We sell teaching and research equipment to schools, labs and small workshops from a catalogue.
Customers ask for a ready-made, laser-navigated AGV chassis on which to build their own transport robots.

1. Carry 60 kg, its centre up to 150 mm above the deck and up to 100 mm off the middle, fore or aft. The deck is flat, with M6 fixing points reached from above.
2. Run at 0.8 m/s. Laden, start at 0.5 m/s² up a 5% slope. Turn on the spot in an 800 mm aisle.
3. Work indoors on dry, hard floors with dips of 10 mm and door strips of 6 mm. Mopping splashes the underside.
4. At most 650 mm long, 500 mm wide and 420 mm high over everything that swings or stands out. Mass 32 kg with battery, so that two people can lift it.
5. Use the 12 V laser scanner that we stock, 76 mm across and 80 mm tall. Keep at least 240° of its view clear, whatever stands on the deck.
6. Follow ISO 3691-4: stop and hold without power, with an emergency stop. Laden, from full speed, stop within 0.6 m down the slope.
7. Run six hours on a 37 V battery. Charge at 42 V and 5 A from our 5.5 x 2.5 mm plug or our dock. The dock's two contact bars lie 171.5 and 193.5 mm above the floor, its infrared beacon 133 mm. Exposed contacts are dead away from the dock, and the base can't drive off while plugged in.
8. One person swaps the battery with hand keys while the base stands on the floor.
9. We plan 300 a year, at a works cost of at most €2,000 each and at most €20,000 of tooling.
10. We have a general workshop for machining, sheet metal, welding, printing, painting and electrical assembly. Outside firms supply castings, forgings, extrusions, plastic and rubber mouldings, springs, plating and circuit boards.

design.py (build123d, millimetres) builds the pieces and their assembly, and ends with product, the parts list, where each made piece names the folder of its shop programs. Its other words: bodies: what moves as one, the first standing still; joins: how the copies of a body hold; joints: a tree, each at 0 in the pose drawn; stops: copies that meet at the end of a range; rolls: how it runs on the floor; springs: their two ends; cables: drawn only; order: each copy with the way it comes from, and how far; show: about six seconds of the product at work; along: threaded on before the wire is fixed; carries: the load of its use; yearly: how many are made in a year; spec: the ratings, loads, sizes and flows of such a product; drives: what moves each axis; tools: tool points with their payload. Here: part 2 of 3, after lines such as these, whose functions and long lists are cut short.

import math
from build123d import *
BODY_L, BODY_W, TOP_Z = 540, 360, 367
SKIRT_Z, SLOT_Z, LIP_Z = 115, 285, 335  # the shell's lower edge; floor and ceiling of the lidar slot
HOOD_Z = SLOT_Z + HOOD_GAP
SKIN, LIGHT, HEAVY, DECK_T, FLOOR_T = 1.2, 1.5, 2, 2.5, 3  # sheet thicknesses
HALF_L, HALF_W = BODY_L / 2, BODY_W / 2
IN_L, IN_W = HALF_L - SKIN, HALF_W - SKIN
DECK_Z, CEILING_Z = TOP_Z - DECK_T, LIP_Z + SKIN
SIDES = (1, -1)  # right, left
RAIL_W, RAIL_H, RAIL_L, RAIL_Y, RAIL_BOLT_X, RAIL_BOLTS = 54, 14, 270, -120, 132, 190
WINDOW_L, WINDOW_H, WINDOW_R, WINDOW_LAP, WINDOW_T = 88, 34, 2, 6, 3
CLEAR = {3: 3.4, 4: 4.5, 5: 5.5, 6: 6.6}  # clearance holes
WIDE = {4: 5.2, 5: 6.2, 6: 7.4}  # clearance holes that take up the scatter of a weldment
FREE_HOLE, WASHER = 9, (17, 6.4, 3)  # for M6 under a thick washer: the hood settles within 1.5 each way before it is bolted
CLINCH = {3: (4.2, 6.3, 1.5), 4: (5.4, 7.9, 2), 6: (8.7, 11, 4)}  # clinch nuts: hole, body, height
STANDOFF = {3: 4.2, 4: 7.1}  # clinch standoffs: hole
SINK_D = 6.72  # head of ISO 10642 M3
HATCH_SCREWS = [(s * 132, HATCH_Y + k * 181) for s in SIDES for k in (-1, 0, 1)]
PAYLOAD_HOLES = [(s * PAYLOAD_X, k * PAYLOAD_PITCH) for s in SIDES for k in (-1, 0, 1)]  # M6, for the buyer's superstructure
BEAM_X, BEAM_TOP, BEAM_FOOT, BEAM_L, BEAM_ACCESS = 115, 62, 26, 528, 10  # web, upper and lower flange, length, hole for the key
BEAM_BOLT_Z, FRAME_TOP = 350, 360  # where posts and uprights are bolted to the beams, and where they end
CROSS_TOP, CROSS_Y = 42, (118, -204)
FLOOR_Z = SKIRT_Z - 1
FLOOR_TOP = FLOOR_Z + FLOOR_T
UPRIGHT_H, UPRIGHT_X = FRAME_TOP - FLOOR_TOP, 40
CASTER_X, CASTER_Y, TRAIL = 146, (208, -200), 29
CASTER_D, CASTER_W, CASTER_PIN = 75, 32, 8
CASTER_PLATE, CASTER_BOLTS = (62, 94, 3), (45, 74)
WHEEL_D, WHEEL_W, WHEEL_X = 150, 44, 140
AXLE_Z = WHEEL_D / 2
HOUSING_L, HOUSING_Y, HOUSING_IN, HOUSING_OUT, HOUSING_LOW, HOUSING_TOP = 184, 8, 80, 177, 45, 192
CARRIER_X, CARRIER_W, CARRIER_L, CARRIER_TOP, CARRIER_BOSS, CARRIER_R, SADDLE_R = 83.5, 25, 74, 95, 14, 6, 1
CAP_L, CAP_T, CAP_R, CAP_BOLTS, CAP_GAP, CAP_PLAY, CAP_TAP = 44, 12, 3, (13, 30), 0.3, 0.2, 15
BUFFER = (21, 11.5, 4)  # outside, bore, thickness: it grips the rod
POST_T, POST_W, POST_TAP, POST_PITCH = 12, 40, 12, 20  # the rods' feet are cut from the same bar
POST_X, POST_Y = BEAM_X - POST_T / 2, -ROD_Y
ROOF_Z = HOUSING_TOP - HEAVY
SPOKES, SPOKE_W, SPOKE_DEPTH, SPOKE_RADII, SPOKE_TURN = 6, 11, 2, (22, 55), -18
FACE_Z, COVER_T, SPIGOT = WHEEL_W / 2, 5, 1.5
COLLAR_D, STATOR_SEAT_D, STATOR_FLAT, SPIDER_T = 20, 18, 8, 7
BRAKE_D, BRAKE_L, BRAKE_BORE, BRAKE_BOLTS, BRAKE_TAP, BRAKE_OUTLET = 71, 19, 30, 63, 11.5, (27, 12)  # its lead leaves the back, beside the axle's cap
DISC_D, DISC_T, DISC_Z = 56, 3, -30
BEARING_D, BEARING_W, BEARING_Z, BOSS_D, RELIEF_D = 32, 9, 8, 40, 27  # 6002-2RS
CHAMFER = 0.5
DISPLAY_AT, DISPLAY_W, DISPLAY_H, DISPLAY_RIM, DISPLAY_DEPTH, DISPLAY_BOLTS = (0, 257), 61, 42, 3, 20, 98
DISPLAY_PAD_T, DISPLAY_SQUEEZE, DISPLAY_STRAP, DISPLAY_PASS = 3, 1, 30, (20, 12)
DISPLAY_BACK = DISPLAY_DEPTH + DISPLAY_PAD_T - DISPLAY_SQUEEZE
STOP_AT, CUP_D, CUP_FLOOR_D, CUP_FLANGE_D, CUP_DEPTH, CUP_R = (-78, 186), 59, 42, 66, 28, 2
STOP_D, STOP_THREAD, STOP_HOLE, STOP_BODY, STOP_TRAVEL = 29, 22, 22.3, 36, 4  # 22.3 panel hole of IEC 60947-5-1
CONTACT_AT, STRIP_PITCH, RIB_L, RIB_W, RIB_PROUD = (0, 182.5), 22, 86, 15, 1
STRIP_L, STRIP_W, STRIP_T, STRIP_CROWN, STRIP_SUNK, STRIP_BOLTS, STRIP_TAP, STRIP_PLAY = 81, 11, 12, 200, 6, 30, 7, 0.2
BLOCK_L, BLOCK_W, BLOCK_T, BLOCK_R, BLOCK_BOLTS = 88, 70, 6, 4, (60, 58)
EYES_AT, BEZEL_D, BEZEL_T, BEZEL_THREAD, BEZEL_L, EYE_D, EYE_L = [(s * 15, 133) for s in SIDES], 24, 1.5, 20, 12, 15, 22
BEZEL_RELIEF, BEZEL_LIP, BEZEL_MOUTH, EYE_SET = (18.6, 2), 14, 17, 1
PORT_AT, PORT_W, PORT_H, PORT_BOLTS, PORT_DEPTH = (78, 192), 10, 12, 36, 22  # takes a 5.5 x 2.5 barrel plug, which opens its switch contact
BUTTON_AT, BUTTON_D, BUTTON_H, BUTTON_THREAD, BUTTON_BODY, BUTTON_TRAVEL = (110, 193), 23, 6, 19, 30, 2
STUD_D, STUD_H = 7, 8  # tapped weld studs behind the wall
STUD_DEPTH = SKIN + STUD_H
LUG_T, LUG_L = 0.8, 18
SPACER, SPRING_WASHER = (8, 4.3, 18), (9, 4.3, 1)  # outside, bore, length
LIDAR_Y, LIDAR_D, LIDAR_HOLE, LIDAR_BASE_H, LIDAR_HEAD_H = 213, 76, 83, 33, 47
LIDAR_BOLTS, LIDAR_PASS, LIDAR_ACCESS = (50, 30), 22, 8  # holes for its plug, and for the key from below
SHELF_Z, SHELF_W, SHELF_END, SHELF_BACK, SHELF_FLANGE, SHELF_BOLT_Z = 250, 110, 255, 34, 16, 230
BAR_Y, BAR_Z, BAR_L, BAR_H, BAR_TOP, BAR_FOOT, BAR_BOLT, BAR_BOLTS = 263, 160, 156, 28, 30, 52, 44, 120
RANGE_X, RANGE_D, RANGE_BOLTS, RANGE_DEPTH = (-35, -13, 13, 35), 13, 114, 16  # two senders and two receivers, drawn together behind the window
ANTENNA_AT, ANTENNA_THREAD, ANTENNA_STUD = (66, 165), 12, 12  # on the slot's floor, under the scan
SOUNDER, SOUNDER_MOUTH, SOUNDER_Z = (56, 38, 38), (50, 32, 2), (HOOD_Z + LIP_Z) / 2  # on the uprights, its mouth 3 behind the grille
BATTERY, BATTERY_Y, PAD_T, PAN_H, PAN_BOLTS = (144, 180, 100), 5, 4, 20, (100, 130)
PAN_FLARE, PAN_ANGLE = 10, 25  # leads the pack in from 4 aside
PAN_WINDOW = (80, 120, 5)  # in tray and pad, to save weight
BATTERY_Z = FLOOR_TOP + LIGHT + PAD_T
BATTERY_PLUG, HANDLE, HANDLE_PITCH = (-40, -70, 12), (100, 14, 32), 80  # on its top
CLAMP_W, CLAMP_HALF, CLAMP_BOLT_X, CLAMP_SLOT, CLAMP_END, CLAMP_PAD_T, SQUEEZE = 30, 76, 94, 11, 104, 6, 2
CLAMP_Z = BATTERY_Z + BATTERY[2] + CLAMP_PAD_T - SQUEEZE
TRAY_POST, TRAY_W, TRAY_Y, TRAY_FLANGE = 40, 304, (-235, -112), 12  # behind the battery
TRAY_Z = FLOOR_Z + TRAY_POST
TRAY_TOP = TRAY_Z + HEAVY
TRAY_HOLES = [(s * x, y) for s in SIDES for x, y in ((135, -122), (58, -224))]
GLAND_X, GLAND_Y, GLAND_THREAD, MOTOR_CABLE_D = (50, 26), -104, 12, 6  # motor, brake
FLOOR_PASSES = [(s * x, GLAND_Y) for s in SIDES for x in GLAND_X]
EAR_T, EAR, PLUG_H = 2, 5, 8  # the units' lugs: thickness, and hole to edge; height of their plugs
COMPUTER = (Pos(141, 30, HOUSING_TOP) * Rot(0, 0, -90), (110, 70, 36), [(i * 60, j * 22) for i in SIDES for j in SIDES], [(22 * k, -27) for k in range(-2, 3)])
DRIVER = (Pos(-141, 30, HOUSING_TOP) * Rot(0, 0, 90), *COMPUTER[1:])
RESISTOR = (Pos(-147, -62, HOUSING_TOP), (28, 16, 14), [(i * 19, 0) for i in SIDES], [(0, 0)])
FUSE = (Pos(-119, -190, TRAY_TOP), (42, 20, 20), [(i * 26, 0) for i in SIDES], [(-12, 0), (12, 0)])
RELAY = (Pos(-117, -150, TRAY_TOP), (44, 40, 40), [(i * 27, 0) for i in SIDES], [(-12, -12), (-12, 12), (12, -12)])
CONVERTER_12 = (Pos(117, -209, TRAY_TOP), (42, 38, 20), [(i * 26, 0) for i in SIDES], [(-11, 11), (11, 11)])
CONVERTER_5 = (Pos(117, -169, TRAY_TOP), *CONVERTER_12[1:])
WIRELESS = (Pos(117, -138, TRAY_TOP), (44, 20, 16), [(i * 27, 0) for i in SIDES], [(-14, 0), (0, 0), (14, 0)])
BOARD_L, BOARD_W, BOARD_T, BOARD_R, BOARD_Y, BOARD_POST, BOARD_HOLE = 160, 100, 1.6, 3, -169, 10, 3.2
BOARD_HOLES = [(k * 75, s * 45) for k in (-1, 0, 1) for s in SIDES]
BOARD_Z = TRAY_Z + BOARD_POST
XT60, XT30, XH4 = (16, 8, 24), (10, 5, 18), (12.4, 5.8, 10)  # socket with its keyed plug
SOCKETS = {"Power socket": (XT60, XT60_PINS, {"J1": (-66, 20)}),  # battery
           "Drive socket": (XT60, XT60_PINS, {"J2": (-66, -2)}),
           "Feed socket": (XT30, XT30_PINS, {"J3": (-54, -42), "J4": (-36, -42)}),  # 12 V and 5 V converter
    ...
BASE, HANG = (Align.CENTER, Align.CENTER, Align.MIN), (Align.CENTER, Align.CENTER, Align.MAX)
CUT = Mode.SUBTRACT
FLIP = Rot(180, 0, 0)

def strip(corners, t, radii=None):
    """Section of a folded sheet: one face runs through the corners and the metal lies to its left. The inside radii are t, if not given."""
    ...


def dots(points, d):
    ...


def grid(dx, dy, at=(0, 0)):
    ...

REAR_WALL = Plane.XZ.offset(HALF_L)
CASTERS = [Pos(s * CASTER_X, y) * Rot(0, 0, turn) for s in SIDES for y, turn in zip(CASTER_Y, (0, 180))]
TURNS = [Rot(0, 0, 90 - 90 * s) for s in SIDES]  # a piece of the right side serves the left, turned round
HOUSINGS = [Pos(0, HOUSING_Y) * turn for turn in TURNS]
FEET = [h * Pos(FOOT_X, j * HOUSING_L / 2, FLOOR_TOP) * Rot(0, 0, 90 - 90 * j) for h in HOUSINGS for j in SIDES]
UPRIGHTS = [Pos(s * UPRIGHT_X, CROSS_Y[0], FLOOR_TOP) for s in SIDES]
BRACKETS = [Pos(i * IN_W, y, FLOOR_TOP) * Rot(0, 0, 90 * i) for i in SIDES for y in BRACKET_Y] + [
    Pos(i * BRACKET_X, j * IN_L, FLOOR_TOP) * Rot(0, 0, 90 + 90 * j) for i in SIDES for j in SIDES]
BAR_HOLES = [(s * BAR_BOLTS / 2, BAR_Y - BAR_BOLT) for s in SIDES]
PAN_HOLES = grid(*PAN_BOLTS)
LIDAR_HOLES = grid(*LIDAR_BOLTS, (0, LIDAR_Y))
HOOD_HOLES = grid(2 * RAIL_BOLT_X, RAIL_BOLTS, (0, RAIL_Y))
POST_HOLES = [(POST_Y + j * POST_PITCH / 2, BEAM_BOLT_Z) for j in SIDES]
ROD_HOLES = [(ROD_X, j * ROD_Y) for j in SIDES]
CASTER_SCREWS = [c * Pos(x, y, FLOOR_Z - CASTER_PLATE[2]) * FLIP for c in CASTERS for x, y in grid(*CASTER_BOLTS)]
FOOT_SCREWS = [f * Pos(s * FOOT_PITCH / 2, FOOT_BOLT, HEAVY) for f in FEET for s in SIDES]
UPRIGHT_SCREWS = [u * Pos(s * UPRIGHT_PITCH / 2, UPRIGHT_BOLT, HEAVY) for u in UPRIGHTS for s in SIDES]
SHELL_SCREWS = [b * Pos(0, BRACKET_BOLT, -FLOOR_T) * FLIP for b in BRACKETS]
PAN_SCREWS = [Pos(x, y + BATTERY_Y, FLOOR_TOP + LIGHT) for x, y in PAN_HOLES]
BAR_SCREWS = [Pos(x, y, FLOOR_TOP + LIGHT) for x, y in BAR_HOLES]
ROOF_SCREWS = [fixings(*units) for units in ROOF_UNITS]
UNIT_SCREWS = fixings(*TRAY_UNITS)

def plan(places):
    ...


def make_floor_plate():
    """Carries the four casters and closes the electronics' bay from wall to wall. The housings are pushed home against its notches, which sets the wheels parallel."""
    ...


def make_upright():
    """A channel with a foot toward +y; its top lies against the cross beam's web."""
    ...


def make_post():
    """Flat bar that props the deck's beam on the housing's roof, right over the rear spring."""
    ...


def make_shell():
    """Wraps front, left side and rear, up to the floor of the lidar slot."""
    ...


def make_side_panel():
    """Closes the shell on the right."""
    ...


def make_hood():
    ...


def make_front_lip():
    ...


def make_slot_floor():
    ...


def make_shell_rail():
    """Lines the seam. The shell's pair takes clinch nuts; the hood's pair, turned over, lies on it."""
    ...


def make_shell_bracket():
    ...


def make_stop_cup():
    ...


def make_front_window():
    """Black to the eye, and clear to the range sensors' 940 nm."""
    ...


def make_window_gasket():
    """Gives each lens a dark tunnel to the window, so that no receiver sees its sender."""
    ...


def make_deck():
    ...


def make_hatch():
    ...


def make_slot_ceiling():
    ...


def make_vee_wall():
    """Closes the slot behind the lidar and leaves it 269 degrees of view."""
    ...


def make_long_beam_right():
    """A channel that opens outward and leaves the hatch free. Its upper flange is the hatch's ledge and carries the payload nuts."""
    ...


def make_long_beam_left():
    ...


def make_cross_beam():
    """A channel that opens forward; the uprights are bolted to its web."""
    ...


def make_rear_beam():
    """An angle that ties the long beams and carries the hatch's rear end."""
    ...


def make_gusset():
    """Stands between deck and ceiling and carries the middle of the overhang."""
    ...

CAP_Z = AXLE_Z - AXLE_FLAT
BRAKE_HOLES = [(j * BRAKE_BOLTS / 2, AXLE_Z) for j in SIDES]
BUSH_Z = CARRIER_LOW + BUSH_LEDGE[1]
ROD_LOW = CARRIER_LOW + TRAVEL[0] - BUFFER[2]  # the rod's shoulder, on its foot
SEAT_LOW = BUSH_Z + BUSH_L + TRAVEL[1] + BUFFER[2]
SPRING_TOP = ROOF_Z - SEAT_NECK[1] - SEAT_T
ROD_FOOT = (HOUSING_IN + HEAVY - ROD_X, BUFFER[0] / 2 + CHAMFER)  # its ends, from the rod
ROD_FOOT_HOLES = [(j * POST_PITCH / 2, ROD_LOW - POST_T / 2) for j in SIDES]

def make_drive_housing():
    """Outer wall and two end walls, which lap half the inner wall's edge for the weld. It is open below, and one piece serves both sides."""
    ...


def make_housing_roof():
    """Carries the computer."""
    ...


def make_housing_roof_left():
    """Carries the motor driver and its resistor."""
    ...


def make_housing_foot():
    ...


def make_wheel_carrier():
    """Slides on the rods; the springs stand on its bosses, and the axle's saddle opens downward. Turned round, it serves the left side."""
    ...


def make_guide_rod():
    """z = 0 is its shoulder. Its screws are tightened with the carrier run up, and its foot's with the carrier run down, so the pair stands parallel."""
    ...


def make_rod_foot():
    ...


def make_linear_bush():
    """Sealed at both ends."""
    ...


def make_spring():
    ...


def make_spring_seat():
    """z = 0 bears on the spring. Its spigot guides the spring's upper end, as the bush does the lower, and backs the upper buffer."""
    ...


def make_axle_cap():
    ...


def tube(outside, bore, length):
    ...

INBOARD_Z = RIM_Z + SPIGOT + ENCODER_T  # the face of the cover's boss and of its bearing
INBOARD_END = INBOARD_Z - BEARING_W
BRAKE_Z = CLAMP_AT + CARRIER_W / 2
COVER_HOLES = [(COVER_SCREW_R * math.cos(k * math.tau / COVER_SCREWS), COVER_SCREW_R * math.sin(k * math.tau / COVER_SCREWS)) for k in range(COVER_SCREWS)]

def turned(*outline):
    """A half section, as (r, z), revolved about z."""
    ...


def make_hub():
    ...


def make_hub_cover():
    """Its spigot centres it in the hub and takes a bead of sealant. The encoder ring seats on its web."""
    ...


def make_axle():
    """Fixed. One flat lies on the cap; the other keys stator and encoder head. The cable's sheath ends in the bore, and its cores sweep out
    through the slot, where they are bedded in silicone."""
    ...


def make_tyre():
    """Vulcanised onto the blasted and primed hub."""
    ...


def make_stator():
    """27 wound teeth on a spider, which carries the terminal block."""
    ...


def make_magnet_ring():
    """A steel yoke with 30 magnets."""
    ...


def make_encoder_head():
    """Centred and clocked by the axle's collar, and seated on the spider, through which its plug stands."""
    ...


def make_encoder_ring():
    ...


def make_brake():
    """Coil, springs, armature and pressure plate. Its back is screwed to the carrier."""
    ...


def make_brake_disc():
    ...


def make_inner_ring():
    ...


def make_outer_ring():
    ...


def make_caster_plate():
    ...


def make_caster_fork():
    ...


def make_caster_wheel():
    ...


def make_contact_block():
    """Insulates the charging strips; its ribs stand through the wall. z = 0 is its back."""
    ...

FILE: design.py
def make_charging_strip():
    """Crowned, so that it meets the dock's bar at a slant too."""
    with BuildPart() as contact:
        with BuildSketch():
            SlotOverall(STRIP_L, STRIP_W)
        extrude(amount=STRIP_T + 1)
        with BuildSketch(Plane.XZ):
            with Locations((0, STRIP_T - STRIP_CROWN)):
                Circle(STRIP_CROWN)
        extrude(amount=STRIP_W, both=True, mode=Mode.INTERSECT)
        extrude(dots([(k * STRIP_BOLTS / 2, 0) for k in (-1, 0, 1)], 4), STRIP_TAP, mode=CUT)
    return contact.part


def make_eye_bezel():
    """Threaded M20 x 1; the receiver is bonded in from behind, against the lip."""
    r, relief = BEZEL_THREAD / 2, BEZEL_RELIEF[0] / 2
    return turned((EYE_D / 2, -BEZEL_L), (r - 0.7, -BEZEL_L), (r, 0.7 - BEZEL_L), (r, -BEZEL_RELIEF[1]), (relief, -BEZEL_RELIEF[1]), (relief, 0),
                  (BEZEL_D / 2, 0), (BEZEL_D / 2, BEZEL_T - CHAMFER), (BEZEL_D / 2 - CHAMFER, BEZEL_T), (BEZEL_MOUTH / 2, BEZEL_T),
                  (BEZEL_LIP / 2, 0), (BEZEL_LIP / 2, -EYE_SET), (EYE_D / 2, -EYE_SET))


def make_docking_eye():
    with BuildPart() as eye:
        Cylinder(EYE_D / 2 - 0.1, EYE_L - 6, align=HANG)
        Box(9, 6, EYE_L, align=HANG)
    return eye.part


def make_display():
    with BuildPart() as display:
        Box(DISPLAY_W, DISPLAY_H, SKIN, align=HANG)
        with Locations((0, 0, -SKIN)):
            Box(DISPLAY_W + 2 * DISPLAY_RIM, DISPLAY_H + 2 * DISPLAY_RIM, DISPLAY_DEPTH, align=HANG)
            Box(*XH4[:2], DISPLAY_DEPTH + PLUG_H, align=HANG)
    return display.part


def make_display_bracket():
    """z = 0 is the wall's inner face, and z points inward."""
    inner, end = DISPLAY_W / 2 + DISPLAY_RIM + 2.5, DISPLAY_BOLTS / 2 + 8
    with BuildPart() as bracket:
        hat = strip([(-end, STUD_H), (-inner, STUD_H), (-inner, DISPLAY_BACK), (inner, DISPLAY_BACK), (inner, STUD_H), (end, STUD_H)], LIGHT)
        extrude(Plane.XZ * hat, DISPLAY_STRAP / 2, both=True)
        with BuildSketch():
            RectangleRounded(*DISPLAY_PASS, 2)
            with GridLocations(DISPLAY_BOLTS, 0, 2, 1):
                Circle(WIDE[4] / 2)
        extrude(amount=2 * DISPLAY_DEPTH, mode=CUT)
    return bracket.part


def make_display_pad():
    with BuildPart() as pad:
        with BuildSketch():
            RectangleRounded(DISPLAY_W, DISPLAY_STRAP, 2)
            RectangleRounded(*DISPLAY_PASS, 2, mode=CUT)
        extrude(amount=DISPLAY_PAD_T)
    return pad.part


def make_charging_socket():
    with BuildPart() as socket:
        Box(PORT_W, PORT_H, PORT_DEPTH, align=HANG)
        Hole(3, 9)
        Cylinder(1.25, 9, align=HANG)
        with BuildSketch(Plane.XY.offset(-STUD_DEPTH)):
            RectangleRounded(PORT_W + 6, PORT_BOLTS + 2 * EAR, 2)
            with GridLocations(0, PORT_BOLTS, 1, 2):
                Circle(CLEAR[4] / 2, mode=CUT)
        extrude(amount=-EAR_T)
    return socket.part


def make_stop_switch():
    return turned((0, -STOP_BODY), (10, -STOP_BODY), (10, -14), (STOP_THREAD / 2, -14), (STOP_THREAD / 2, 0), (STOP_D / 2 - 1, 0), (STOP_D / 2 - 1, 6),
                  (7.05, 6), (7.05, -STOP_TRAVEL - 4), (0, -STOP_TRAVEL - 4))


def make_stop_mushroom():
    r, under = STOP_D / 2, 6 + STOP_TRAVEL
    return turned((0, -4), (7, -4), (7, under), (r, under), (r, under + 4.5), (r - 1, under + 5.5), (r - 2.5, under + 5.5), (r - 3, under + 7), (0, under + 7))


def make_power_switch():
    r, floor = BUTTON_D / 2, BUTTON_H - 2.5 - BUTTON_TRAVEL
    return turned((0, -BUTTON_BODY), (8.5, -BUTTON_BODY), (8.5, -12), (BUTTON_THREAD / 2, -12), (BUTTON_THREAD / 2, 0), (r, 0), (r, BUTTON_H - 1),
                  (r - 0.7, BUTTON_H - 0.3), (r - 1.45, BUTTON_H - 0.3), (r - 1.45, floor), (4.05, floor), (4.05, -10), (0, -10))


def make_power_plunger():
    r = BUTTON_D / 2 - 1.5
    return turned((0, -6), (4, -6), (4, BUTTON_H - 2.5), (r, BUTTON_H - 2.5), (r, BUTTON_H - 0.3), (r - 0.3, BUTTON_H), (0, BUTTON_H))


def make_ring_lug():
    with BuildPart() as lug:
        with BuildSketch():
            Circle(4)
            Rectangle(LUG_L - 8, 4, align=(Align.MIN, Align.CENTER))
            Circle(2.15, mode=CUT)
        extrude(amount=LUG_T)
        with Locations(Plane((LUG_L - 5, 0, 2.5), z_dir=(1, 0, 0))):
            Cylinder(2.5, 10)
    return lug.part


# ---- Sensors
def make_lidar_shelf():
    """At the final test the scan is levelled against a wall, with shims between shelf and lidar where it needs them."""
    half, bend, back = SHELF_W / 2, 2 * HEAVY, CROSS_Y[0]
    with BuildPart() as shelf:
        extrude(Plane.YZ * strip([(SHELF_END, 0), (back, 0), (back, -SHELF_BACK)], HEAVY), half - bend, both=True)
        channel = strip([(half, -SHELF_FLANGE), (half, 0), (-half, 0), (-half, -SHELF_FLANGE)], HEAVY)
        extrude(Plane.XZ.offset(-SHELF_END) * channel, SHELF_END - back - bend, dir=(0, -1, 0))
        extrude(dots(LIDAR_HOLES, CLEAR[3]), -HEAVY, mode=CUT)
        extrude(dots([(0, LIDAR_Y)], LIDAR_PASS), -HEAVY, mode=CUT)
        extrude(Plane.XZ.offset(-back) * dots([(s * UPRIGHT_X, SHELF_BOLT_Z - SHELF_Z) for s in SIDES], CLEAR[6]), -HEAVY, mode=CUT)
    return shelf.part


def make_lidar_base():
    """No wider than the head, so that it goes in, and comes out, through the slot's floor."""
    with BuildPart() as base:
        Cylinder(LIDAR_D / 2, LIDAR_BASE_H, align=BASE)
        chamfer(base.edges().sort_by(Axis.Z)[0], 1)
        Cylinder(10, LIDAR_BASE_H + 12, align=BASE)  # spindle
        Box(*XH4[:2], PLUG_H, align=HANG)
        extrude(dots(grid(*LIDAR_BOLTS), 3), 8, mode=CUT)
    return base.part


def make_lidar_head():
    with BuildPart() as head:
        Cylinder(LIDAR_D / 2, LIDAR_HEAD_H, align=BASE)
        fillet(head.edges().sort_by(Axis.Z)[-1], 3)
        Cylinder(10.04, 13, align=BASE, mode=CUT)
        with BuildSketch(Plane.XZ.offset(LIDAR_D / 2)):  # sender's and receiver's lens
            with Locations((0, 26)), GridLocations(18, 0, 2, 1):
                Circle(7)
        extrude(amount=-5, mode=CUT)
    return head.part


def make_sensor_bar():
    top = BAR_Z + BAR_H / 2
    face = Plane.XZ.offset(-BAR_Y)
    with BuildPart() as bar:
        extrude(Plane.YZ * strip([(BAR_Y - BAR_FOOT, FLOOR_TOP), (BAR_Y, FLOOR_TOP), (BAR_Y, top), (BAR_Y - BAR_TOP, top)], LIGHT), BAR_L / 2, both=True)
        extrude(face * dots([(x, BAR_Z) for x in RANGE_X], RANGE_D + 1), LIGHT, mode=CUT)
        extrude(face * dots([(s * RANGE_BOLTS / 2, BAR_Z) for s in SIDES], CLEAR[3]), LIGHT, mode=CUT)
        extrude(Plane.XY.offset(FLOOR_TOP) * dots(BAR_HOLES, CLEAR[4]), LIGHT, mode=CUT)
        extrude(Plane.XY.offset(FLOOR_TOP) * dots(LIDAR_HOLES, LIDAR_ACCESS), LIGHT, mode=CUT)
    return bar.part


def make_range_sensors():
    with BuildPart() as sensors:
        Box(BAR_L - 8, BAR_H - 8, RANGE_DEPTH, align=HANG)
        Box(*XH4[:2], RANGE_DEPTH + PLUG_H, align=HANG)
        extrude(dots([(x, 0) for x in RANGE_X], RANGE_D), LIGHT)
        extrude(dots([(s * RANGE_BOLTS / 2, 0) for s in SIDES], 3), -9, mode=CUT)
    return sensors.part


def make_sounder():
    """z = 0 is its back; its plug is on the side that hangs down."""
    width, height, depth = SOUNDER
    with BuildPart() as sounder:
        with BuildSketch():
            SlotCenterToCenter(2 * UPRIGHT_X, 2 * EAR + 2)
            with GridLocations(2 * UPRIGHT_X, 0, 2, 1):
                Circle(WIDE[4] / 2, mode=CUT)
        extrude(amount=EAR_T)
        with BuildSketch():
            RectangleRounded(width, height, 4)
        extrude(amount=depth)
        with BuildSketch(Plane.XY.offset(depth)):
            RectangleRounded(*SOUNDER_MOUTH[:2], 2)
        extrude(amount=-SOUNDER_MOUTH[2], mode=CUT)
        with Locations((0, (height + PLUG_H) / 2, depth / 2)):
            Box(10, PLUG_H, 8)
    return sounder.part


def make_antenna():
    return turned((0, -12), (17, -12), (20, -8), (20, 0), (ANTENNA_THREAD / 2, 0), (ANTENNA_THREAD / 2, ANTENNA_STUD), (0, ANTENNA_STUD))


# ---- Battery and electronics
def make_battery_tray():
    x, y, bend = BATTERY[0] / 2 + 0.5 + LIGHT, BATTERY[1] / 2 + 0.5 + LIGHT, 2 * LIGHT
    out, top = PAN_FLARE * math.sin(math.radians(PAN_ANGLE)), PAN_H + PAN_FLARE * math.cos(math.radians(PAN_ANGLE))
    with BuildPart() as tray:
        for plane, half, reach in ((Plane.XZ, x, y), (Plane.YZ, y, x)):
            section = strip([(-half - out, top), (-half, PAN_H), (-half, 0), (half, 0), (half, PAN_H), (half + out, top)], LIGHT)
            extrude(plane * section, reach - bend, both=True)
        with BuildSketch():
            RectangleRounded(*PAN_WINDOW)
            with Locations(*PAN_HOLES):
                Circle(CLEAR[4] / 2)
        extrude(amount=LIGHT, mode=CUT)
    return tray.part


def make_battery_pad():
    with BuildPart() as pad:
        with BuildSketch():
            RectangleRounded(BATTERY[0] - 4, BATTERY[1] - 4, 5)
            RectangleRounded(*PAN_WINDOW, mode=CUT)
            with Locations(*PAN_HOLES):
                Circle(5, mode=CUT)
        extrude(amount=PAD_T)
    return pad.part


def make_battery():
    """Plug and handles are on top, so it is unplugged first and lifts straight out through the hatch."""
    (x, y, plug), (length, width, height) = BATTERY_PLUG, HANDLE
    with BuildPart() as battery:
        Box(*BATTERY, align=BASE)
        fillet(battery.edges().filter_by(Axis.Z), 6)
        with Locations((0, 0, BATTERY[2])):
            with Locations((x, y - BATTERY_Y)):
                Box(*XT60[:2], plug, align=BASE)
            with GridLocations(0, HANDLE_PITCH, 1, 2):
                Box(length, width, height, align=BASE)
                Box(length - width, width, height - width / 2, align=BASE, mode=CUT)
    return battery.part


def make_battery_clamp():
    rise = CLAMP_Z - HOUSING_TOP
    with BuildPart() as clamp:
        hat = strip([(-CLAMP_END, 0), (-CLAMP_HALF, 0), (-CLAMP_HALF, rise), (CLAMP_HALF, rise), (CLAMP_HALF, 0), (CLAMP_END, 0)], HEAVY)
        extrude(Plane.XZ * hat, CLAMP_W / 2, both=True)
        with BuildSketch():  # slots, since it spans two housings
            with GridLocations(2 * CLAMP_BOLT_X, 0, 2, 1):
                SlotOverall(CLAMP_SLOT, WIDE[6])
        extrude(amount=HEAVY, mode=CUT)
    return clamp.part


def make_clamp_pad():
    with BuildPart() as pad:
        with BuildSketch():
            RectangleRounded(BATTERY[0] - 10, CLAMP_W - 2, 3)
        extrude(amount=CLAMP_PAD_T)
    return pad.part


def make_electronics_tray():
    back, front = TRAY_Y
    with BuildPart() as tray:
        extrude(Plane.YZ * strip([(back, TRAY_FLANGE), (back, 0), (front, 0), (front, TRAY_FLANGE)], HEAVY), TRAY_W / 2, both=True)
        extrude(dots(TRAY_HOLES, CLEAR[4]), HEAVY, mode=CUT)
        extrude(dots(plan(UNIT_SCREWS), CLINCH[4][0]), HEAVY, mode=CUT)
        extrude(dots([(x, y + BOARD_Y) for x, y in BOARD_HOLES], STANDOFF[3]), HEAVY, mode=CUT)
    return tray.part


def make_board():
    with BuildPart() as board:
        with BuildSketch():
            RectangleRounded(BOARD_L, BOARD_W, BOARD_R)
            with Locations(*BOARD_HOLES):
                Circle(BOARD_HOLE / 2, mode=CUT)
            for _, pins, places in SOCKETS.values():
                if pins:
                    with Locations(*places.values()), GridLocations(pins[0], 0, pins[2], 1):
                        Circle(pins[1] / 2, mode=CUT)
        extrude(amount=BOARD_T)
    return board.part


def make_socket(size, pins):
    with BuildPart() as socket:
        Box(*size, align=BASE)
        chamfer(socket.edges().filter_by(Axis.Z).group_by(Axis.X)[0], size[1] / 4)  # the key
        if pins:
            with GridLocations(pins[0], 0, pins[2], 1):
                Cylinder(pins[1] / 2 - 0.15, BOARD_T + 1, align=HANG)
    return socket.part


def make_unit(unit, fins=0):
    """A cased unit on a lugged base, with its plugs on top."""
    _, (length, width, height), holes, plugs = unit
    with BuildPart() as case:
        with BuildSketch():
            RectangleRounded(max(length, 2 * (holes[0][0] + EAR)), max(width, 2 * (holes[0][1] + EAR)), 2)
            with Locations(*holes):
                Circle(CLEAR[4] / 2, mode=CUT)
        extrude(amount=EAR_T)
        with BuildSketch():
            RectangleRounded(length, width, 2)
        extrude(amount=height)
        if fins:  # on the half that is free of plugs
            side = -math.copysign(1, plugs[0][1])
            with Locations((0, side * width * 0.26, height)), GridLocations((length - 8) / fins, 0, fins, 1):
                Box((length - 8) / fins - 2, width * 0.48, 6, align=HANG, mode=CUT)
        with Locations(*[(x, y, height) for x, y in plugs]):
            Box(10, 12 if width > 50 else 8, PLUG_H, align=BASE)
    return case.part


# ---- Standard parts
def make_screw(d, length, head):
    """head: the (r, z) outline above the shank."""
    top, key = head[-1][1], {3: 2, 4: 2.5, 5: 4, 6: 4}[d]
    with BuildPart() as screw:
        add(turned((0, -length), (0.4 * d, -length), (d / 2, 0.1 * d - length), (d / 2, head[0][1]), *[p for p in head if p[0] > d / 2 or p[1] > 0], (0, top)))
        with BuildSketch(Plane.XY.offset(top)):
            RegularPolygon(key / 2, 6, major_radius=False)
        extrude(amount=-0.4 * d, mode=CUT)
    return screw.part


def make_cap_screw(d, length):
    r = {3: 2.75, 4: 3.5, 5: 4.25, 6: 5}[d]
    return make_screw(d, length, [(r, 0), (r, 0.9 * d), (0.9 * r, d)])


def make_button_screw(d, length):
    r = {4: 3.8, 6: 5.25}[d]
    return make_screw(d, length, [(r, 0), (r, 0.08 * d), (0.8 * r, 0.35 * d), (0.47 * r, 0.55 * d)])


def make_sunk_screw(length):
    return make_screw(3, length, [(1.5, 1.5 - SINK_D / 2), (SINK_D / 2, 0)])


def make_hex_bolt(d, length):
    flats, height = {6: (10, 4)}[d]
    with BuildPart() as bolt:
        with BuildSketch():
            RegularPolygon(flats / 2, 6, major_radius=False)
        extrude(amount=height)
        Cylinder(d / 2, length, align=HANG)
        chamfer(bolt.edges().sort_by(Axis.Z)[0], 0.1 * d)
    return bolt.part


def make_gland():
    """Its cap squeezes a rubber sleeve onto the cable."""
    r = MOTOR_CABLE_D / 2 + 0.1
    with BuildPart() as gland:
        add(make_nut(2 * r, 15, 3.5))
        add(turned((r, -8), (GLAND_THREAD / 2, -8), (GLAND_THREAD / 2, 5.5), (8.4, 5.5), (8.4, 16), (6, 22), (r, 22)))
    return gland.part


def make_clinch_nut(d):
    shank, body, height = CLINCH[d]
    return turned((d / 2, -0.9), (shank / 2, -0.9), (shank / 2, 0), (body / 2, 0), (body / 2, height), (d / 2, height))


def make_weld_stud():
    r = STUD_D / 2
    return turned((0, 0), (r + 1, 0), (r + 1, 0.8), (r, 0.8), (r, STUD_H), (2, STUD_H), (2, 0.8), (0, 0.8))


def make_nut(d, flats, height, collar=0):
    with BuildPart() as nut:
        with BuildSketch():
            RegularPolygon(flats / 2, 6, major_radius=False)
        extrude(amount=height)
        if collar:
            Cylinder(flats / 2 - 0.5, height + collar, align=BASE)
        Hole(d / 2)
    return nut.part


# ---- Places of the copies
def rear(at, depth=0):
    """On the rear wall, so far inside its outer face, with z pointing out."""
    return Location(REAR_WALL) * Pos(at[0], at[1], -depth)


def behind(screws, grip):
    """The clinch nuts of screws that pass through so much sheet."""
    return [s * Pos(0, 0, -grip) * FLIP for s in screws]


FRONT = Rot(-90, 0, 0)  # z points forward
OUTWARD = [Rot(0, 90 * s, 0) for s in SIDES]  # z points right, left
MOTORS = [Location(Plane((s * WHEEL_X, 0, AXLE_Z), x_dir=(0, -s, 0), z_dir=(s, 0, 0))) for s in SIDES]  # their flats face down
WHEELS = [m * Rot(0, 0, SPOKE_TURN) for m in MOTORS]
BEARINGS = [m * Pos(0, 0, z) for m in MOTORS for z in (BEARING_Z, INBOARD_END)]
RODS = [turn * Pos(at) for turn in TURNS for at in ROD_HOLES]
CAP_SCREWS = [Pos(x, y, CAP_Z - CAP_T) * FLIP for s in SIDES for x, y in grid(*CAP_BOLTS, (s * CARRIER_X, 0))]
BRAKE_SCREWS = [m * Pos(y, 0, BRAKE_Z - CARRIER_W) * FLIP for m in MOTORS for y, _ in BRAKE_HOLES]
ROD_FOOT_SCREWS = [rod * Pos(ROD_FOOT[0] - HEAVY, y, z) * OUTWARD[1] for rod in RODS for y, z in ROD_FOOT_HOLES]
POST_SCREWS = [Pos(s * POST_X, y, ROOF_Z) * FLIP for s in SIDES for y, _ in POST_HOLES]
POST_SEATS = [Pos(s * (BEAM_X - POST_T), y, z) * way * FLIP for s, way in zip(SIDES, OUTWARD) for y, z in POST_HOLES]
UPRIGHT_SEATS = [u * Pos(0, -HEAVY, BEAM_BOLT_Z - FLOOR_TOP) * FLIP * FRONT for u in UPRIGHTS]
HOOD_SCREWS = [Pos(x, y, SLOT_Z + SKIN) for x, y in HOOD_HOLES]
RAILS = [Pos(s * IN_W, RAIL_Y, SLOT_Z) * Rot(0, 0, 90 - 90 * s) for s in SIDES]
CLAMP_SCREWS = [Pos(s * CLAMP_BOLT_X, HOUSING_Y, HOUSING_TOP + HEAVY) for s in SIDES]

SHELF_SCREWS = [Pos(s * UPRIGHT_X, CROSS_Y[0] + HEAVY, SHELF_BOLT_Z) * Rot(-90, 0, 0) for s in SIDES]
SOUNDER_AT = Pos(0, CROSS_Y[0], SOUNDER_Z) * FRONT
SOUNDER_SCREWS = [SOUNDER_AT * Pos(s * UPRIGHT_X, 0, EAR_T) for s in SIDES]
HATCH_SEATS = [Pos(x, y, TOP_Z) for x, y in HATCH_SCREWS]
BLOCK_STUDS = grid(*BLOCK_BOLTS, CONTACT_AT)
DISPLAY_STUDS = [(DISPLAY_AT[0] + s * DISPLAY_BOLTS / 2, DISPLAY_AT[1]) for s in SIDES]
PORT_STUDS = [(PORT_AT[0], PORT_AT[1] + s * PORT_BOLTS / 2) for s in SIDES]
STRIPS_AT = [(CONTACT_AT[0], CONTACT_AT[1] + s * STRIP_PITCH / 2) for s in SIDES]
BLOCK_BACK = STUD_DEPTH + BLOCK_T
LUG_DEPTH = STRIP_SUNK - RIB_PROUD + SPACER[2]
ON_BOARD = Pos(0, BOARD_Y, BOARD_Z + BOARD_T)
LIDAR_HEAD_Z = SHELF_Z + LIDAR_BASE_H + 0.2

if __name__ == "__main__":
    m6, m5, m4, m3, sunk = make_cap_screw(6, 12), make_cap_screw(5, 12), make_button_screw(4, 8), make_cap_screw(3, 8), make_sunk_screw(10)
    nut6, nut4, nut3 = make_clinch_nut(6), make_clinch_nut(4), make_clinch_nut(3)
    converter = make_unit(CONVERTER_12, fins=5)

    def each(places, piece):
        return [place * piece for place in places]

    def sockets(name):
        size, pins, places = SOCKETS[name]
        return each([ON_BOARD * Pos(at) for at in places.values()], make_socket(size, pins))

    assembly = Compound(children=[
        Pos(0, 0, FLOOR_Z) * make_floor_plate(),  # Floor plate-1
        *each(UPRIGHTS, make_upright()),  # Upright
        *each(UPRIGHT_SCREWS, m6),  # Upright screw
        *each(behind(FOOT_SCREWS + UPRIGHT_SCREWS, HEAVY + FLOOR_T), nut6),  # Floor nut M6
        *each(behind(PAN_SCREWS + BAR_SCREWS, LIGHT + FLOOR_T), nut4),  # Floor nut M4
        *each([Pos(x, y, FLOOR_TOP) for x, y in FLOOR_PASSES], make_gland()),  # Cable gland
        *each([Pos(x, y, FLOOR_Z) * FLIP for x, y in FLOOR_PASSES], make_nut(GLAND_THREAD, 17, 5)),  # Gland nut

        *each(CASTERS, make_caster_plate()),  # Caster plate
        *each(CASTERS, make_caster_fork()),  # Caster fork
        *each([c * Pos(0, TRAIL, CASTER_D / 2) * Rot(0, 90, 0) for c in CASTERS], make_caster_wheel()),  # Caster wheel
        *each(CASTER_SCREWS, make_hex_bolt(6, 10)),  # Caster screw
        *each(behind(CASTER_SCREWS, CASTER_PLATE[2] + FLOOR_T), nut6),  # Caster nut

        *each(HOUSINGS, make_drive_housing()),  # Drive housing
        Pos() * make_housing_roof(),  # Housing roof-1
        Pos() * make_housing_roof_left(),  # Housing roof left-1
        *each(FEET, make_housing_foot()),  # Housing foot
        *each(FOOT_SCREWS, m6),  # Foot screw
        *each([Pos(s * POST_X, 0) for s in SIDES], make_post()),  # Post
        *each(POST_SCREWS, m6),  # Post screw

        *each([rod * Pos(0, 0, ROD_LOW) for rod in RODS], make_guide_rod()),  # Guide rod
        *each([rod * Pos(0, 0, HOUSING_TOP) for rod in RODS], m5),  # Rod screw
        *each(RODS, make_rod_foot()),  # Rod foot
        *each(ROD_FOOT_SCREWS, m5),  # Rod foot screw
        *each([rod * Pos(0, 0, SPRING_TOP) for rod in RODS], make_spring_seat()),  # Spring seat
        *each([rod * Pos(0, 0, CARRIER_TOP) for rod in RODS], make_spring()),  # Spring
        *each([rod * Pos(0, 0, z) for rod in RODS for z in (ROD_LOW, SEAT_LOW - BUFFER[2])], tube(*BUFFER)),  # Buffer
        *each(TURNS, make_wheel_carrier()),  # Wheel carrier
        *each([rod * Pos(0, 0, BUSH_Z) for rod in RODS], make_linear_bush()),  # Linear bush
        *each([Pos(s * CARRIER_X, 0, CAP_Z) * FLIP for s in SIDES], make_axle_cap()),  # Axle cap
        *each(CAP_SCREWS, make_cap_screw(6, 25)),  # Cap screw
        *each(MOTORS, make_brake()),  # Brake
        *each([w * Pos(0, 0, DISC_Z) for w in WHEELS], make_brake_disc()),  # Brake disc
        *each(BRAKE_SCREWS, make_cap_screw(4, 35)),  # Brake screw

        *each(MOTORS, make_axle()),  # Axle
        *each(MOTORS, make_stator()),  # Stator
        *each([m * Pos(0, 0, -SPIDER_T) for m in MOTORS], make_encoder_head()),  # Encoder head
        *each(BEARINGS, make_inner_ring()),  # Bearing inner ring
        *each(BEARINGS, make_outer_ring()),  # Bearing outer ring
        *each(WHEELS, make_hub()),  # Hub
        *each(WHEELS, make_magnet_ring()),  # Magnet ring
        *each(WHEELS, make_tyre()),  # Tyre
        *each(WHEELS, make_hub_cover()),  # Hub cover
        *each([w * Pos(0, 0, INBOARD_Z) * FLIP for w in WHEELS], make_encoder_ring()),  # Encoder ring
        *each([w * Pos(x, y, -FACE_Z) * FLIP for w in WHEELS for x, y in COVER_HOLES], sunk),  # Cover screw

        Pos(0, BATTERY_Y, FLOOR_TOP) * make_battery_tray(),  # Battery tray-1
        Pos(0, BATTERY_Y, FLOOR_TOP + LIGHT) * make_battery_pad(),  # Battery pad-1
        Pos(0, BATTERY_Y, BATTERY_Z) * make_battery(),  # Battery-1
        Pos(0, HOUSING_Y, HOUSING_TOP) * make_battery_clamp(),  # Battery clamp-1
        Pos(0, HOUSING_Y, CLAMP_Z - CLAMP_PAD_T) * make_clamp_pad(),  # Clamp pad-1
        *each(CLAMP_SCREWS, m6),  # Clamp screw
        *each(behind(CLAMP_SCREWS, 2 * HEAVY), nut6),  # Clamp nut
        *each(PAN_SCREWS + BAR_SCREWS, m4),  # Floor screw

        COMPUTER[0] * make_unit(COMPUTER, fins=14),  # Computer-1
        DRIVER[0] * make_unit(DRIVER, fins=14),  # Motor driver-1
        RESISTOR[0] * make_unit(RESISTOR),  # Braking resistor-1
        *each(sum(ROOF_SCREWS, []), m4),  # Roof screw
        *each(behind(sum(ROOF_SCREWS, []), EAR_T + HEAVY), nut4),  # Roof nut
        *each([Pos(x, y, FLOOR_Z) for x, y in TRAY_HOLES], tube(STANDOFF[4], 4, TRAY_POST)),  # Tray standoff
        Pos(0, 0, TRAY_Z) * make_electronics_tray(),  # Electronics tray-1
        *each([Pos(x, y, TRAY_TOP) for x, y in TRAY_HOLES], m4),  # Tray screw
        WIRELESS[0] * make_unit(WIRELESS),  # Wireless module-1
        FUSE[0] * make_unit(FUSE),  # Main fuse-1
        RELAY[0] * make_unit(RELAY),  # Drive relay-1
        CONVERTER_12[0] * converter,  # Converter 12 V-1
        CONVERTER_5[0] * converter,  # Converter 5 V-1
        *each(UNIT_SCREWS, m4),  # Unit screw
        *each(behind(UNIT_SCREWS, EAR_T + HEAVY), nut4),  # Unit nut
        *each([Pos(x, y + BOARD_Y, TRAY_Z) for x, y in BOARD_HOLES], tube(STANDOFF[3], 3, BOARD_POST)),  # Board standoff
        Pos(0, BOARD_Y, BOARD_Z) * make_board(),  # Motion and power board-1
        *each([ON_BOARD * Pos(at) for at in BOARD_HOLES], m3),  # Board screw
        *sockets("Power socket"),  # Power socket
        *sockets("Drive socket"),  # Drive socket
        *sockets("Feed socket"),  # Feed socket
        *sockets("Charge socket"),  # Charge socket
        *sockets("Stop socket"),  # Stop socket
        *sockets("Relay socket"),  # Relay socket
        *sockets("Driver socket"),  # Driver socket
        *sockets("Display socket"),  # Display socket
        *sockets("Button socket"),  # Button socket
        *sockets("Eye socket"),  # Eye socket
        *sockets("Signal socket"),  # Signal socket
        *sockets("Brake socket"),  # Brake socket
        *sockets("Sounder socket"),  # Sounder socket
        *sockets("Interlock socket"),  # Interlock socket

        Pos(0, 0, SHELF_Z) * make_lidar_shelf(),  # Lidar shelf-1
        *each(SHELF_SCREWS, m6),  # Shelf screw
        *each(behind(SHELF_SCREWS, 2 * HEAVY), nut6),  # Shelf nut
        Pos(0, LIDAR_Y, SHELF_Z) * make_lidar_base(),  # Lidar base-1
        Pos(0, LIDAR_Y, LIDAR_HEAD_Z) * make_lidar_head(),  # Lidar head-1
        *each([Pos(x, y, SHELF_Z - HEAVY) * FLIP for x, y in LIDAR_HOLES], m3),  # Lidar screw
        Pos() * make_sensor_bar(),  # Sensor bar-1
        Pos(0, BAR_Y - LIGHT, BAR_Z) * FRONT * make_range_sensors(),  # Range sensors-1
        *each([Pos(s * RANGE_BOLTS / 2, BAR_Y, BAR_Z) * FRONT for s in SIDES], m3),  # Sensor screw
        Pos(0, BAR_Y, BAR_Z) * FRONT * make_window_gasket(),  # Window gasket-1
        Pos(*ANTENNA_AT, SLOT_Z) * FLIP * make_antenna(),  # Antenna-1
        Pos(*ANTENNA_AT, SLOT_Z - SKIN) * FLIP * make_nut(ANTENNA_THREAD, 17, 4),  # Antenna nut-1
        SOUNDER_AT * make_sounder(),  # Sounder-1
        *each(SOUNDER_SCREWS, m4),  # Sounder screw
        *each(behind(SOUNDER_SCREWS, EAR_T + HEAVY), nut4),  # Sounder nut

        Pos() * make_shell(),  # Shell-1
        Location(Plane.YZ.offset(IN_W)) * make_side_panel(),  # Side panel-1
        Pos(0, 0, SLOT_Z - SKIN) * make_slot_floor(),  # Slot floor-1
        *each(RAILS + [rail * FLIP for rail in RAILS], make_shell_rail()),  # Shell rail
        *each(HOOD_SCREWS, m4),  # Hood screw
        *each(behind(HOOD_SCREWS, 2 * SKIN), nut4),  # Hood nut
        *each(BRACKETS, make_shell_bracket()),  # Shell bracket
        *each(SHELL_SCREWS, m4),  # Shell screw
        *each(behind(SHELL_SCREWS, FLOOR_T + LIGHT), nut4),  # Shell nut
        Pos(0, HALF_L - WINDOW_T, BAR_Z) * FRONT * make_front_window(),  # Front window-1

        rear(STOP_AT, CUP_DEPTH) * make_stop_cup(),  # Stop cup-1
        rear(STOP_AT, CUP_DEPTH) * make_stop_switch(),  # Stop switch-1
        rear(STOP_AT, CUP_DEPTH) * make_stop_mushroom(),  # Stop mushroom-1
        rear(STOP_AT, CUP_DEPTH + SKIN) * FLIP * make_nut(STOP_THREAD, 27, 4),  # Stop nut-1
        rear(BUTTON_AT) * make_power_switch(),  # Power switch-1
        rear(BUTTON_AT) * make_power_plunger(),  # Power plunger-1
        rear(BUTTON_AT, SKIN) * FLIP * make_nut(BUTTON_THREAD, 22, 4),  # Power nut-1
        *each([rear(at) for at in EYES_AT], make_eye_bezel()),  # Eye bezel
        *each([rear(at, EYE_SET) for at in EYES_AT], make_docking_eye()),  # Docking eye
        *each([rear(at, SKIN) * FLIP for at in EYES_AT], make_nut(BEZEL_THREAD, 24, 5)),  # Eye nut
        *each([rear(at, SKIN) * FLIP for at in BLOCK_STUDS + DISPLAY_STUDS + PORT_STUDS], make_weld_stud()),  # Weld stud
        rear(CONTACT_AT, BLOCK_BACK) * make_contact_block(),  # Contact block-1
        *each([rear(at, BLOCK_BACK) * FLIP for at in BLOCK_STUDS], make_button_screw(4, 12)),  # Block screw
        *each([rear(at, STRIP_SUNK - RIB_PROUD) for at in STRIPS_AT], make_charging_strip()),  # Charging strip
        *each([rear((x + s * STRIP_BOLTS / 2, z), BLOCK_BACK) * FLIP for x, z in STRIPS_AT for s in SIDES], make_cap_screw(4, 16)),  # Strip screw
        *each([rear(at, LUG_DEPTH) for at in STRIPS_AT], tube(*SPACER)),  # Terminal spacer
        *each([rear(at, LUG_DEPTH) * FLIP for at in STRIPS_AT], make_ring_lug()),  # Ring lug
        *each([rear(at, LUG_DEPTH + LUG_T) * FLIP for at in STRIPS_AT], tube(*SPRING_WASHER)),  # Terminal washer
        *each([rear(at, LUG_DEPTH + LUG_T + SPRING_WASHER[2]) * FLIP for at in STRIPS_AT], make_cap_screw(4, 25)),  # Terminal screw
        rear(DISPLAY_AT) * make_display(),  # Display-1
        rear(DISPLAY_AT, SKIN) * FLIP * make_display_bracket(),  # Display bracket-1
        rear(DISPLAY_AT, SKIN + DISPLAY_BACK) * make_display_pad(),  # Display pad-1
        rear(PORT_AT) * make_charging_socket(),  # Charging socket-1
        *each([rear(at, STUD_DEPTH + t) * FLIP for studs, t in ((DISPLAY_STUDS, LIGHT), (PORT_STUDS, EAR_T)) for at in studs], m4),  # Panel screw

        Pos() * make_hood(),  # Hood-1
        Pos() * make_front_lip(),  # Front lip-1
        Pos(0, 0, DECK_Z) * make_deck(),  # Deck-1
        Pos(0, 0, LIP_Z) * make_slot_ceiling(),  # Slot ceiling-1
        Pos(0, 0, HOOD_Z) * make_vee_wall(),  # V wall-1
        Pos(0, 0, CEILING_Z) * make_long_beam_right(),  # Long beam right-1
        Pos(0, 0, CEILING_Z) * make_long_beam_left(),  # Long beam left-1
        Pos(0, CROSS_Y[0], CEILING_Z) * make_cross_beam(),  # Cross beam-1
        Pos(0, CROSS_Y[1], CEILING_Z) * make_rear_beam(),  # Rear beam-1
        Pos(0, 0, CEILING_Z) * Location(Plane.YZ) * make_gusset(),  # Gusset-1
        *each([Pos(x, y, DECK_Z - LIGHT) * FLIP for x, y in PAYLOAD_HOLES], nut6),  # Payload nut
        *each(POST_SEATS + UPRIGHT_SEATS, tube(*WASHER)),  # Deck washer
        *each([seat * Pos(0, 0, WASHER[2]) for seat in POST_SEATS], make_cap_screw(6, 25)),  # Beam screw
        *each([seat * Pos(0, 0, WASHER[2]) for seat in UPRIGHT_SEATS], m6),  # Deck screw
        *each(behind(POST_SEATS, POST_T + LIGHT) + behind(UPRIGHT_SEATS, 2 * HEAVY), nut6),  # Deck nut
        Pos(0, 0, DECK_Z) * make_hatch(),  # Hatch-1
        *each(HATCH_SEATS, make_sunk_screw(8)),  # Hatch screw
        *each(behind(HATCH_SEATS, DECK_T + LIGHT), nut3),  # Hatch nut
    ])


# ---- The product
WHITE, BLACK, ANODISED, ZINC = "white paint", "#1c1d1c paint", "#232425 anodised", "zinc steel"
HANDS, CORNERS = ("right", "left"), ("front right", "rear right", "front left", "rear left")


def made(name, material, finish):
    return {name: {"folder": name.lower().replace(" ", "_"), "material": material, "finish": finish}}


def bought(what, *names, **more):
    return {name: {"bought": what, **more} for name in names}


def thread(male, d, pitch, start, end, at=(0, 0)):
    return {"male": male, "d": d, "pitch": pitch, "from": [*at, start], "to": [*at, end]}


def n(name, *numbers):
    return [f"{name}-{k}" for k in numbers]


def upto(name, last, first=1):
    return n(name, *range(first, last + 1))


def share(name, count, side):
    """The copies that belong to drive 0 (right) or 1 (left)."""
    return upto(name, count * (side + 1), count * side + 1)


PIECES = {
    **made("Floor plate", "structural steel S355", "dark grey paint"),
    **made("Upright", "mild steel S235", ZINC),
    **made("Post", "aluminium 6061-T6", ANODISED),
    **made("Shell", "steel DC01", WHITE),
    **made("Side panel", "steel DC01", WHITE),
    **made("Slot floor", "steel DC01", WHITE),
    **made("Shell rail", "steel DC01", WHITE),
    **made("Shell bracket", "steel DC01", WHITE),
    **made("Stop cup", "steel DC01", WHITE),
    **made("Front window", "acrylic", "#202124 plastic"),
    **made("Window gasket", "foam", "black rubber"),
    **made("Hood", "steel DC01", WHITE),
    **made("Front lip", "steel DC01", WHITE),
    **made("Deck", "mild steel S235", WHITE),
    **made("Hatch", "aluminium 6061-T6", WHITE),
    **made("Slot ceiling", "steel DC01", WHITE),
    **made("V wall", "steel DC01", WHITE),
    **made("Long beam right", "steel DC01", WHITE),
    **made("Long beam left", "steel DC01", WHITE),
    **made("Cross beam", "steel DC01", WHITE),
    **made("Rear beam", "steel DC01", WHITE),
    **made("Gusset", "steel DC01", WHITE),
    **made("Drive housing", "mild steel S235", "#2c2f2b paint"),
    **made("Housing roof", "mild steel S235", "#2c2f2b paint"),
    **made("Housing roof left", "mild steel S235", "#2c2f2b paint"),
    **made("Housing foot", "mild steel S235", "#2c2f2b paint"),
    **made("Guide rod", "hardened shaft steel", "steel"),
    **made("Rod foot", "aluminium 6061-T6", ANODISED),
    **made("Spring", "spring steel", "blackened steel"),
    **made("Spring seat", "acetal (POM)", "black plastic"),
    **made("Wheel carrier", "aluminium 6061-T6", ANODISED),
    **made("Axle cap", "aluminium 6061-T6", ANODISED),
    **made("Axle", "steel C45", "blackened steel"),
    **made("Hub", "aluminium A356", "aluminium"),
    **made("Hub cover", "aluminium 6061-T6", "aluminium"),
    **made("Tyre", "rubber NR", "black rubber"),
    **made("Battery tray", "steel DC01", ZINC),
    **made("Battery pad", "rubber NR", "black rubber"),
    **made("Battery clamp", "mild steel S235", ZINC),
    **made("Clamp pad", "foam", "black rubber"),
    **made("Electronics tray", "aluminium 5052-H32", "aluminium"),
    **made("Motion and power board", "FR4", "green plastic"),
    **made("Lidar shelf", "mild steel S235", ZINC),
    **made("Sensor bar", "steel DC01", ZINC),
    **made("Display bracket", "steel DC01", BLACK),
    **made("Display pad", "foam", "black rubber"),
    **made("Contact block", "phenolic laminate", "black plastic"),
    **made("Charging strip", "copper", "copper"),
    **made("Eye bezel", "aluminium 6061-T6", "aluminium"),

    **bought("swivel plate caster 75 mm, double ball race, 50 kg", "Caster plate", finish=BLACK, material="steel", grams=170),
    **bought("swivel plate caster 75 mm, double ball race, 50 kg", "Caster fork", finish=BLACK, material="steel", grams=210),
    **bought("swivel plate caster 75 mm, double ball race, 50 kg", "Caster wheel", finish="black rubber", material="polyurethane", grams=130),
    **bought("frameless outer-rotor brushless motor 110 x 24, 36 V 150 W, 5 N m, with Hall sensors", "Stator", finish="copper", material="steel", grams=1050),
    **bought("frameless outer-rotor brushless motor 110 x 24, 36 V 150 W, 5 N m, with Hall sensors", "Magnet ring", finish="steel", material="steel", grams=290),
    **bought("magnetic ring encoder 1024 lines 5 V", "Encoder head", finish="green plastic", material="FR4", grams=12),
    **bought("magnetic ring encoder 1024 lines 5 V", "Encoder ring", finish="dark grey plastic", material="ferrite", grams=9),
    **bought("BEARING 6002", "Bearing inner ring", "Bearing outer ring"),
    **bought("spring-applied brake 71 x 19, 3.2 N m, release coil 36 V 8 W", "Brake", finish="blackened steel", material="steel", grams=375,
             threads=[thread(False, 4, 0.7, BRAKE_Z, BRAKE_Z + BRAKE_TAP, (y, 0)) for y, _ in BRAKE_HOLES]),
    **bought("spring-applied brake 71 x 19, 3.2 N m, release coil 36 V 8 W", "Brake disc", finish="dark grey plastic", material="phenolic laminate", grams=15),
    **bought("linear ball bushing LM12LUU, 12 x 21 x 57, sealed", "Linear bush", finish="steel", material="steel", grams=80),
    **bought("rubber washer 21 x 11.5 x 4", "Buffer", finish="black rubber", material="rubber", grams=1),
    **bought("lithium-ion battery pack 37 V 20 Ah with protection board and thermistor", "Battery", finish="grey plastic", grams=4500),
    **bought("two-channel hub motor servo driver 24-48 V, 15 A a channel, CAN, with enable input and brake chopper", "Motor driver", finish=BLACK, material="aluminium", grams=450),
    **bought("fanless navigation computer 12 V 15 W", "Computer", finish="dark grey paint", material="aluminium", grams=450),
    **bought("wireless module 5 V 2 W", "Wireless module", finish="blue plastic", grams=45),
    **bought("fuse holder with 30 A 58 V fuse", "Main fuse", finish="black plastic", grams=35),
    **bought("DC contactor 60 V 50 A with mirror contact, coil 36 V 3 W", "Drive relay", finish="black plastic", grams=130),
    **bought("braking resistor 10 ohm 25 W, aluminium cased", "Braking resistor", finish="aluminium", material="aluminium", grams=16),
    **bought("DC-DC converter 36 V to 12 V 5 A", "Converter 12 V", finish="aluminium", material="aluminium", grams=70),
    **bought("DC-DC converter 36 V to 5 V 3 A", "Converter 5 V", finish="aluminium", material="aluminium", grams=70),
    **bought("XT60 male board connector with plug, 30 A", "Power socket", finish="yellow plastic", grams=7),
    **bought("XT60 female board connector with plug, 30 A", "Drive socket", finish="yellow plastic", grams=7),
    **bought("XT30 female board connector with plug, 15 A", "Feed socket", finish="yellow plastic", grams=2),
    **bought("XT30 male board connector with plug, 15 A", "Charge socket", finish="yellow plastic", grams=2),
    **bought("JST PH 2-pin connector with plug, 2 A", "Interlock socket", finish="white plastic", grams=1),
    **bought("JST VH 2-pin connector with plug, 10 A", "Sounder socket", finish="white plastic", grams=1),
    **bought("JST VH 4-pin connector with plug, 10 A", "Stop socket", finish="white plastic", grams=2),
    **bought("JST VH 5-pin connector with plug, 10 A", "Relay socket", finish="white plastic", grams=2),
    **{name: {"bought": f"JST XH {pins}-pin connector with plug, 3 A", "finish": "white plastic", "grams": 1}
       for pins, name in enumerate(("Button socket", "Signal socket", "Display socket", "Driver socket", "Eye socket"), 2)},
    **bought("plug-in screw terminal connector, 2-pin, 3.81 pitch, 8 A", "Brake socket", finish="green plastic", grams=3),
    **bought("2D lidar 20 m 10 Hz, 12 V 4 W, with scan motor", "Lidar base", finish="black plastic", grams=170,
             threads=[thread(False, 3, 0.5, 0, 8, at) for at in grid(*LIDAR_BOLTS)]),
    **bought("2D lidar 20 m 10 Hz, 12 V 4 W, with scan motor", "Lidar head", finish="#303234 plastic", grams=90),
    **bought("twin infrared range sensor 940 nm, 5 V 1 W", "Range sensors", finish="black plastic", grams=55,
             threads=[thread(False, 3, 0.5, 0, -9, (s * RANGE_BOLTS / 2, 0)) for s in SIDES]),
    **bought("piezo sounder 10-48 V 1 W, 95 dB at 1 m, with lugs", "Sounder", finish="black plastic", grams=45),
    **bought("puck antenna 2.4 GHz, M12 stud", "Antenna", finish="white plastic", grams=30, threads=[thread(True, ANTENNA_THREAD, 1, 0, ANTENNA_STUD)]),
    **bought("panel nut M12x1", "Antenna nut", finish="steel", material="steel", threads=[thread(False, ANTENNA_THREAD, 1, 0, 4)]),
    **bought("emergency stop switch 22 mm, latching, 2 NC, 48 V 3 A", "Stop switch", finish="#a81f26 plastic", grams=30, threads=[thread(True, STOP_THREAD, 1, 0, -14)]),
    **bought("emergency stop switch 22 mm, latching, 2 NC, 48 V 3 A", "Stop mushroom", finish="#c0343a plastic", grams=8),
    **bought("panel nut M22x1", "Stop nut", finish="steel", material="steel", threads=[thread(False, STOP_THREAD, 1, 0, 4)]),
    **bought("latching push button switch 19 mm, 48 V 3 A", "Power switch", finish="#dcdcde plastic", grams=18, threads=[thread(True, BUTTON_THREAD, 1, 0, -12)]),
    **bought("latching push button switch 19 mm, 48 V 3 A", "Power plunger", finish="#dcdcde plastic", grams=3),
    **bought("panel nut M19x1", "Power nut", finish="steel", material="steel", threads=[thread(False, BUTTON_THREAD, 1, 0, 4)]),
    **bought("infrared docking receiver 5 V", "Docking eye", finish="#2a2c2e plastic", grams=5),
    **bought("panel nut M20x1", "Eye nut", finish="black plastic", material="PA6", threads=[thread(False, BEZEL_THREAD, 1, 0, 5)]),
    **bought("serial touch display 2.8 inch, 5 V 0.6 W", "Display", finish="#2c2d2f plastic", grams=50),
    **bought("DC socket 5.5 x 2.5, 48 V 6 A, with break contact and lugs", "Charging socket", finish="grey plastic", grams=8),
    **bought("ring terminal M4, 2.5 mm2", "Ring lug", finish="tin", material="copper"),
    **bought("GLAND M12", "Cable gland", finish="black plastic"),
    **bought("gland locknut M12x1.5", "Gland nut", finish="black plastic", material="PA6", threads=[thread(False, GLAND_THREAD, 1.5, 0, 5)]),
    **bought("brass spacer 8 x 4.3 x 18", "Terminal spacer", finish="brass", material="brass C360"),
    **bought("conical spring washer DIN 6796 M4", "Terminal washer", finish="steel", material="spring steel"),
    **bought("thick washer DIN 7349 M6", "Deck washer", finish=ZINC, material="steel"),
    **bought("tapped weld stud M4x8, 7 across, for capacitor discharge", "Weld stud", finish="steel", material="mild steel S235", threads=[thread(False, 4, 0.7, STUD_H, 0.8)]),
    # The screws of drives, casters and frame are set with medium threadlocker
    **bought("ISO4762 M6x12", "Upright screw", "Foot screw", "Post screw", "Clamp screw", "Shelf screw", "Deck screw"),
    **bought("ISO4017 M6x10", "Caster screw", finish="blackened steel"),
    **bought("ISO4762 M6x25", "Beam screw"),
    **bought("ISO4762 M6x25", "Cap screw", finish="blackened steel"),

    **bought("ISO4762 M5x12", "Rod screw", "Rod foot screw"),
    **bought("ISO4762 M4x16", "Strip screw"),
    **bought("ISO4762 M4x25", "Terminal screw"),
    **bought("ISO4762 M4x35", "Brake screw"),
    **bought("ISO4762 M3x8", "Board screw", "Lidar screw", "Sensor screw"),
    **bought("ISO7380 M4x8", "Floor screw", "Roof screw", "Tray screw", "Unit screw", "Shell screw", "Hood screw", "Panel screw", "Sounder screw"),
    **bought("ISO7380 M4x12", "Block screw"),
    **bought("ISO10642 M3x10", "Cover screw"),
    **bought("ISO10642 M3x8", "Hatch screw"),
    **bought("CLINCH M6", "Floor nut M6", "Caster nut", "Clamp nut", "Shelf nut", "Payload nut", "Deck nut"),
    **bought("CLINCH M4", "Floor nut M4", "Roof nut", "Unit nut", "Shell nut", "Hood nut", "Sounder nut"),
    **bought("CLINCH M3", "Hatch nut"),
    **bought("STANDOFF M4x40", "Tray standoff"),
    **bought("STANDOFF M3x10", "Board standoff"),
}
PIECES["Eye bezel"]["threads"] = [thread(True, BEZEL_THREAD, 1, -BEZEL_L, -BEZEL_RELIEF[1])]
SOCKET_COPIES = [copy for name, (_, _, places) in SOCKETS.items() for copy in upto(name, len(places))]


def join(how, host, *copies):
    return [[copy, host, how] for copy in copies]


def pairs(how, copies, hosts):
    """Each host takes an equal share of the copies, in order."""
    return [[copy, hosts[k * len(hosts) // len(copies)], how] for k, copy in enumerate(copies)]


FLOOR_M6, FLOOR_M4 = len(FOOT_SCREWS + UPRIGHT_SCREWS), len(PAN_SCREWS + BAR_SCREWS)
LONG_BEAMS, CROSS_BEAMS, ROOFS = ["Long beam right-1", "Long beam left-1"], ["Cross beam-1", "Rear beam-1"], ["Housing roof-1", "Housing roof left-1"]
ON_ROOFS = len(sum(ROOF_SCREWS, []))
ROOF_NUTS = [upto("Roof nut", len(ROOF_SCREWS[0])), upto("Roof nut", ON_ROOFS, len(ROOF_SCREWS[0]) + 1)]
JOINS = [
    # Clinch nuts and standoffs are pressed until the sheet flows into their undercut; their shanks are drawn plain
    *join("press", "Floor plate-1", *upto("Floor nut M6", FLOOR_M6), *upto("Floor nut M4", FLOOR_M4), *upto("Tray standoff", 4), *upto("Caster nut", 16)),
    *join("press", "Electronics tray-1", *upto("Unit nut", len(UNIT_SCREWS)), *upto("Board standoff", 6)),
    *pairs("press", upto("Clamp nut", 2), ROOFS),
    *[[nut, roof, "press"] for roof, nuts in zip(ROOFS, ROOF_NUTS) for nut in nuts],
    *pairs("press", upto("Shelf nut", 2), upto("Upright", 2)),
    *pairs("press", upto("Sounder nut", 2), upto("Upright", 2)),
    *pairs("press", upto("Deck nut", 6), [*LONG_BEAMS, "Cross beam-1"]),
    *pairs("press", upto("Shell nut", 8), upto("Shell bracket", 8)),
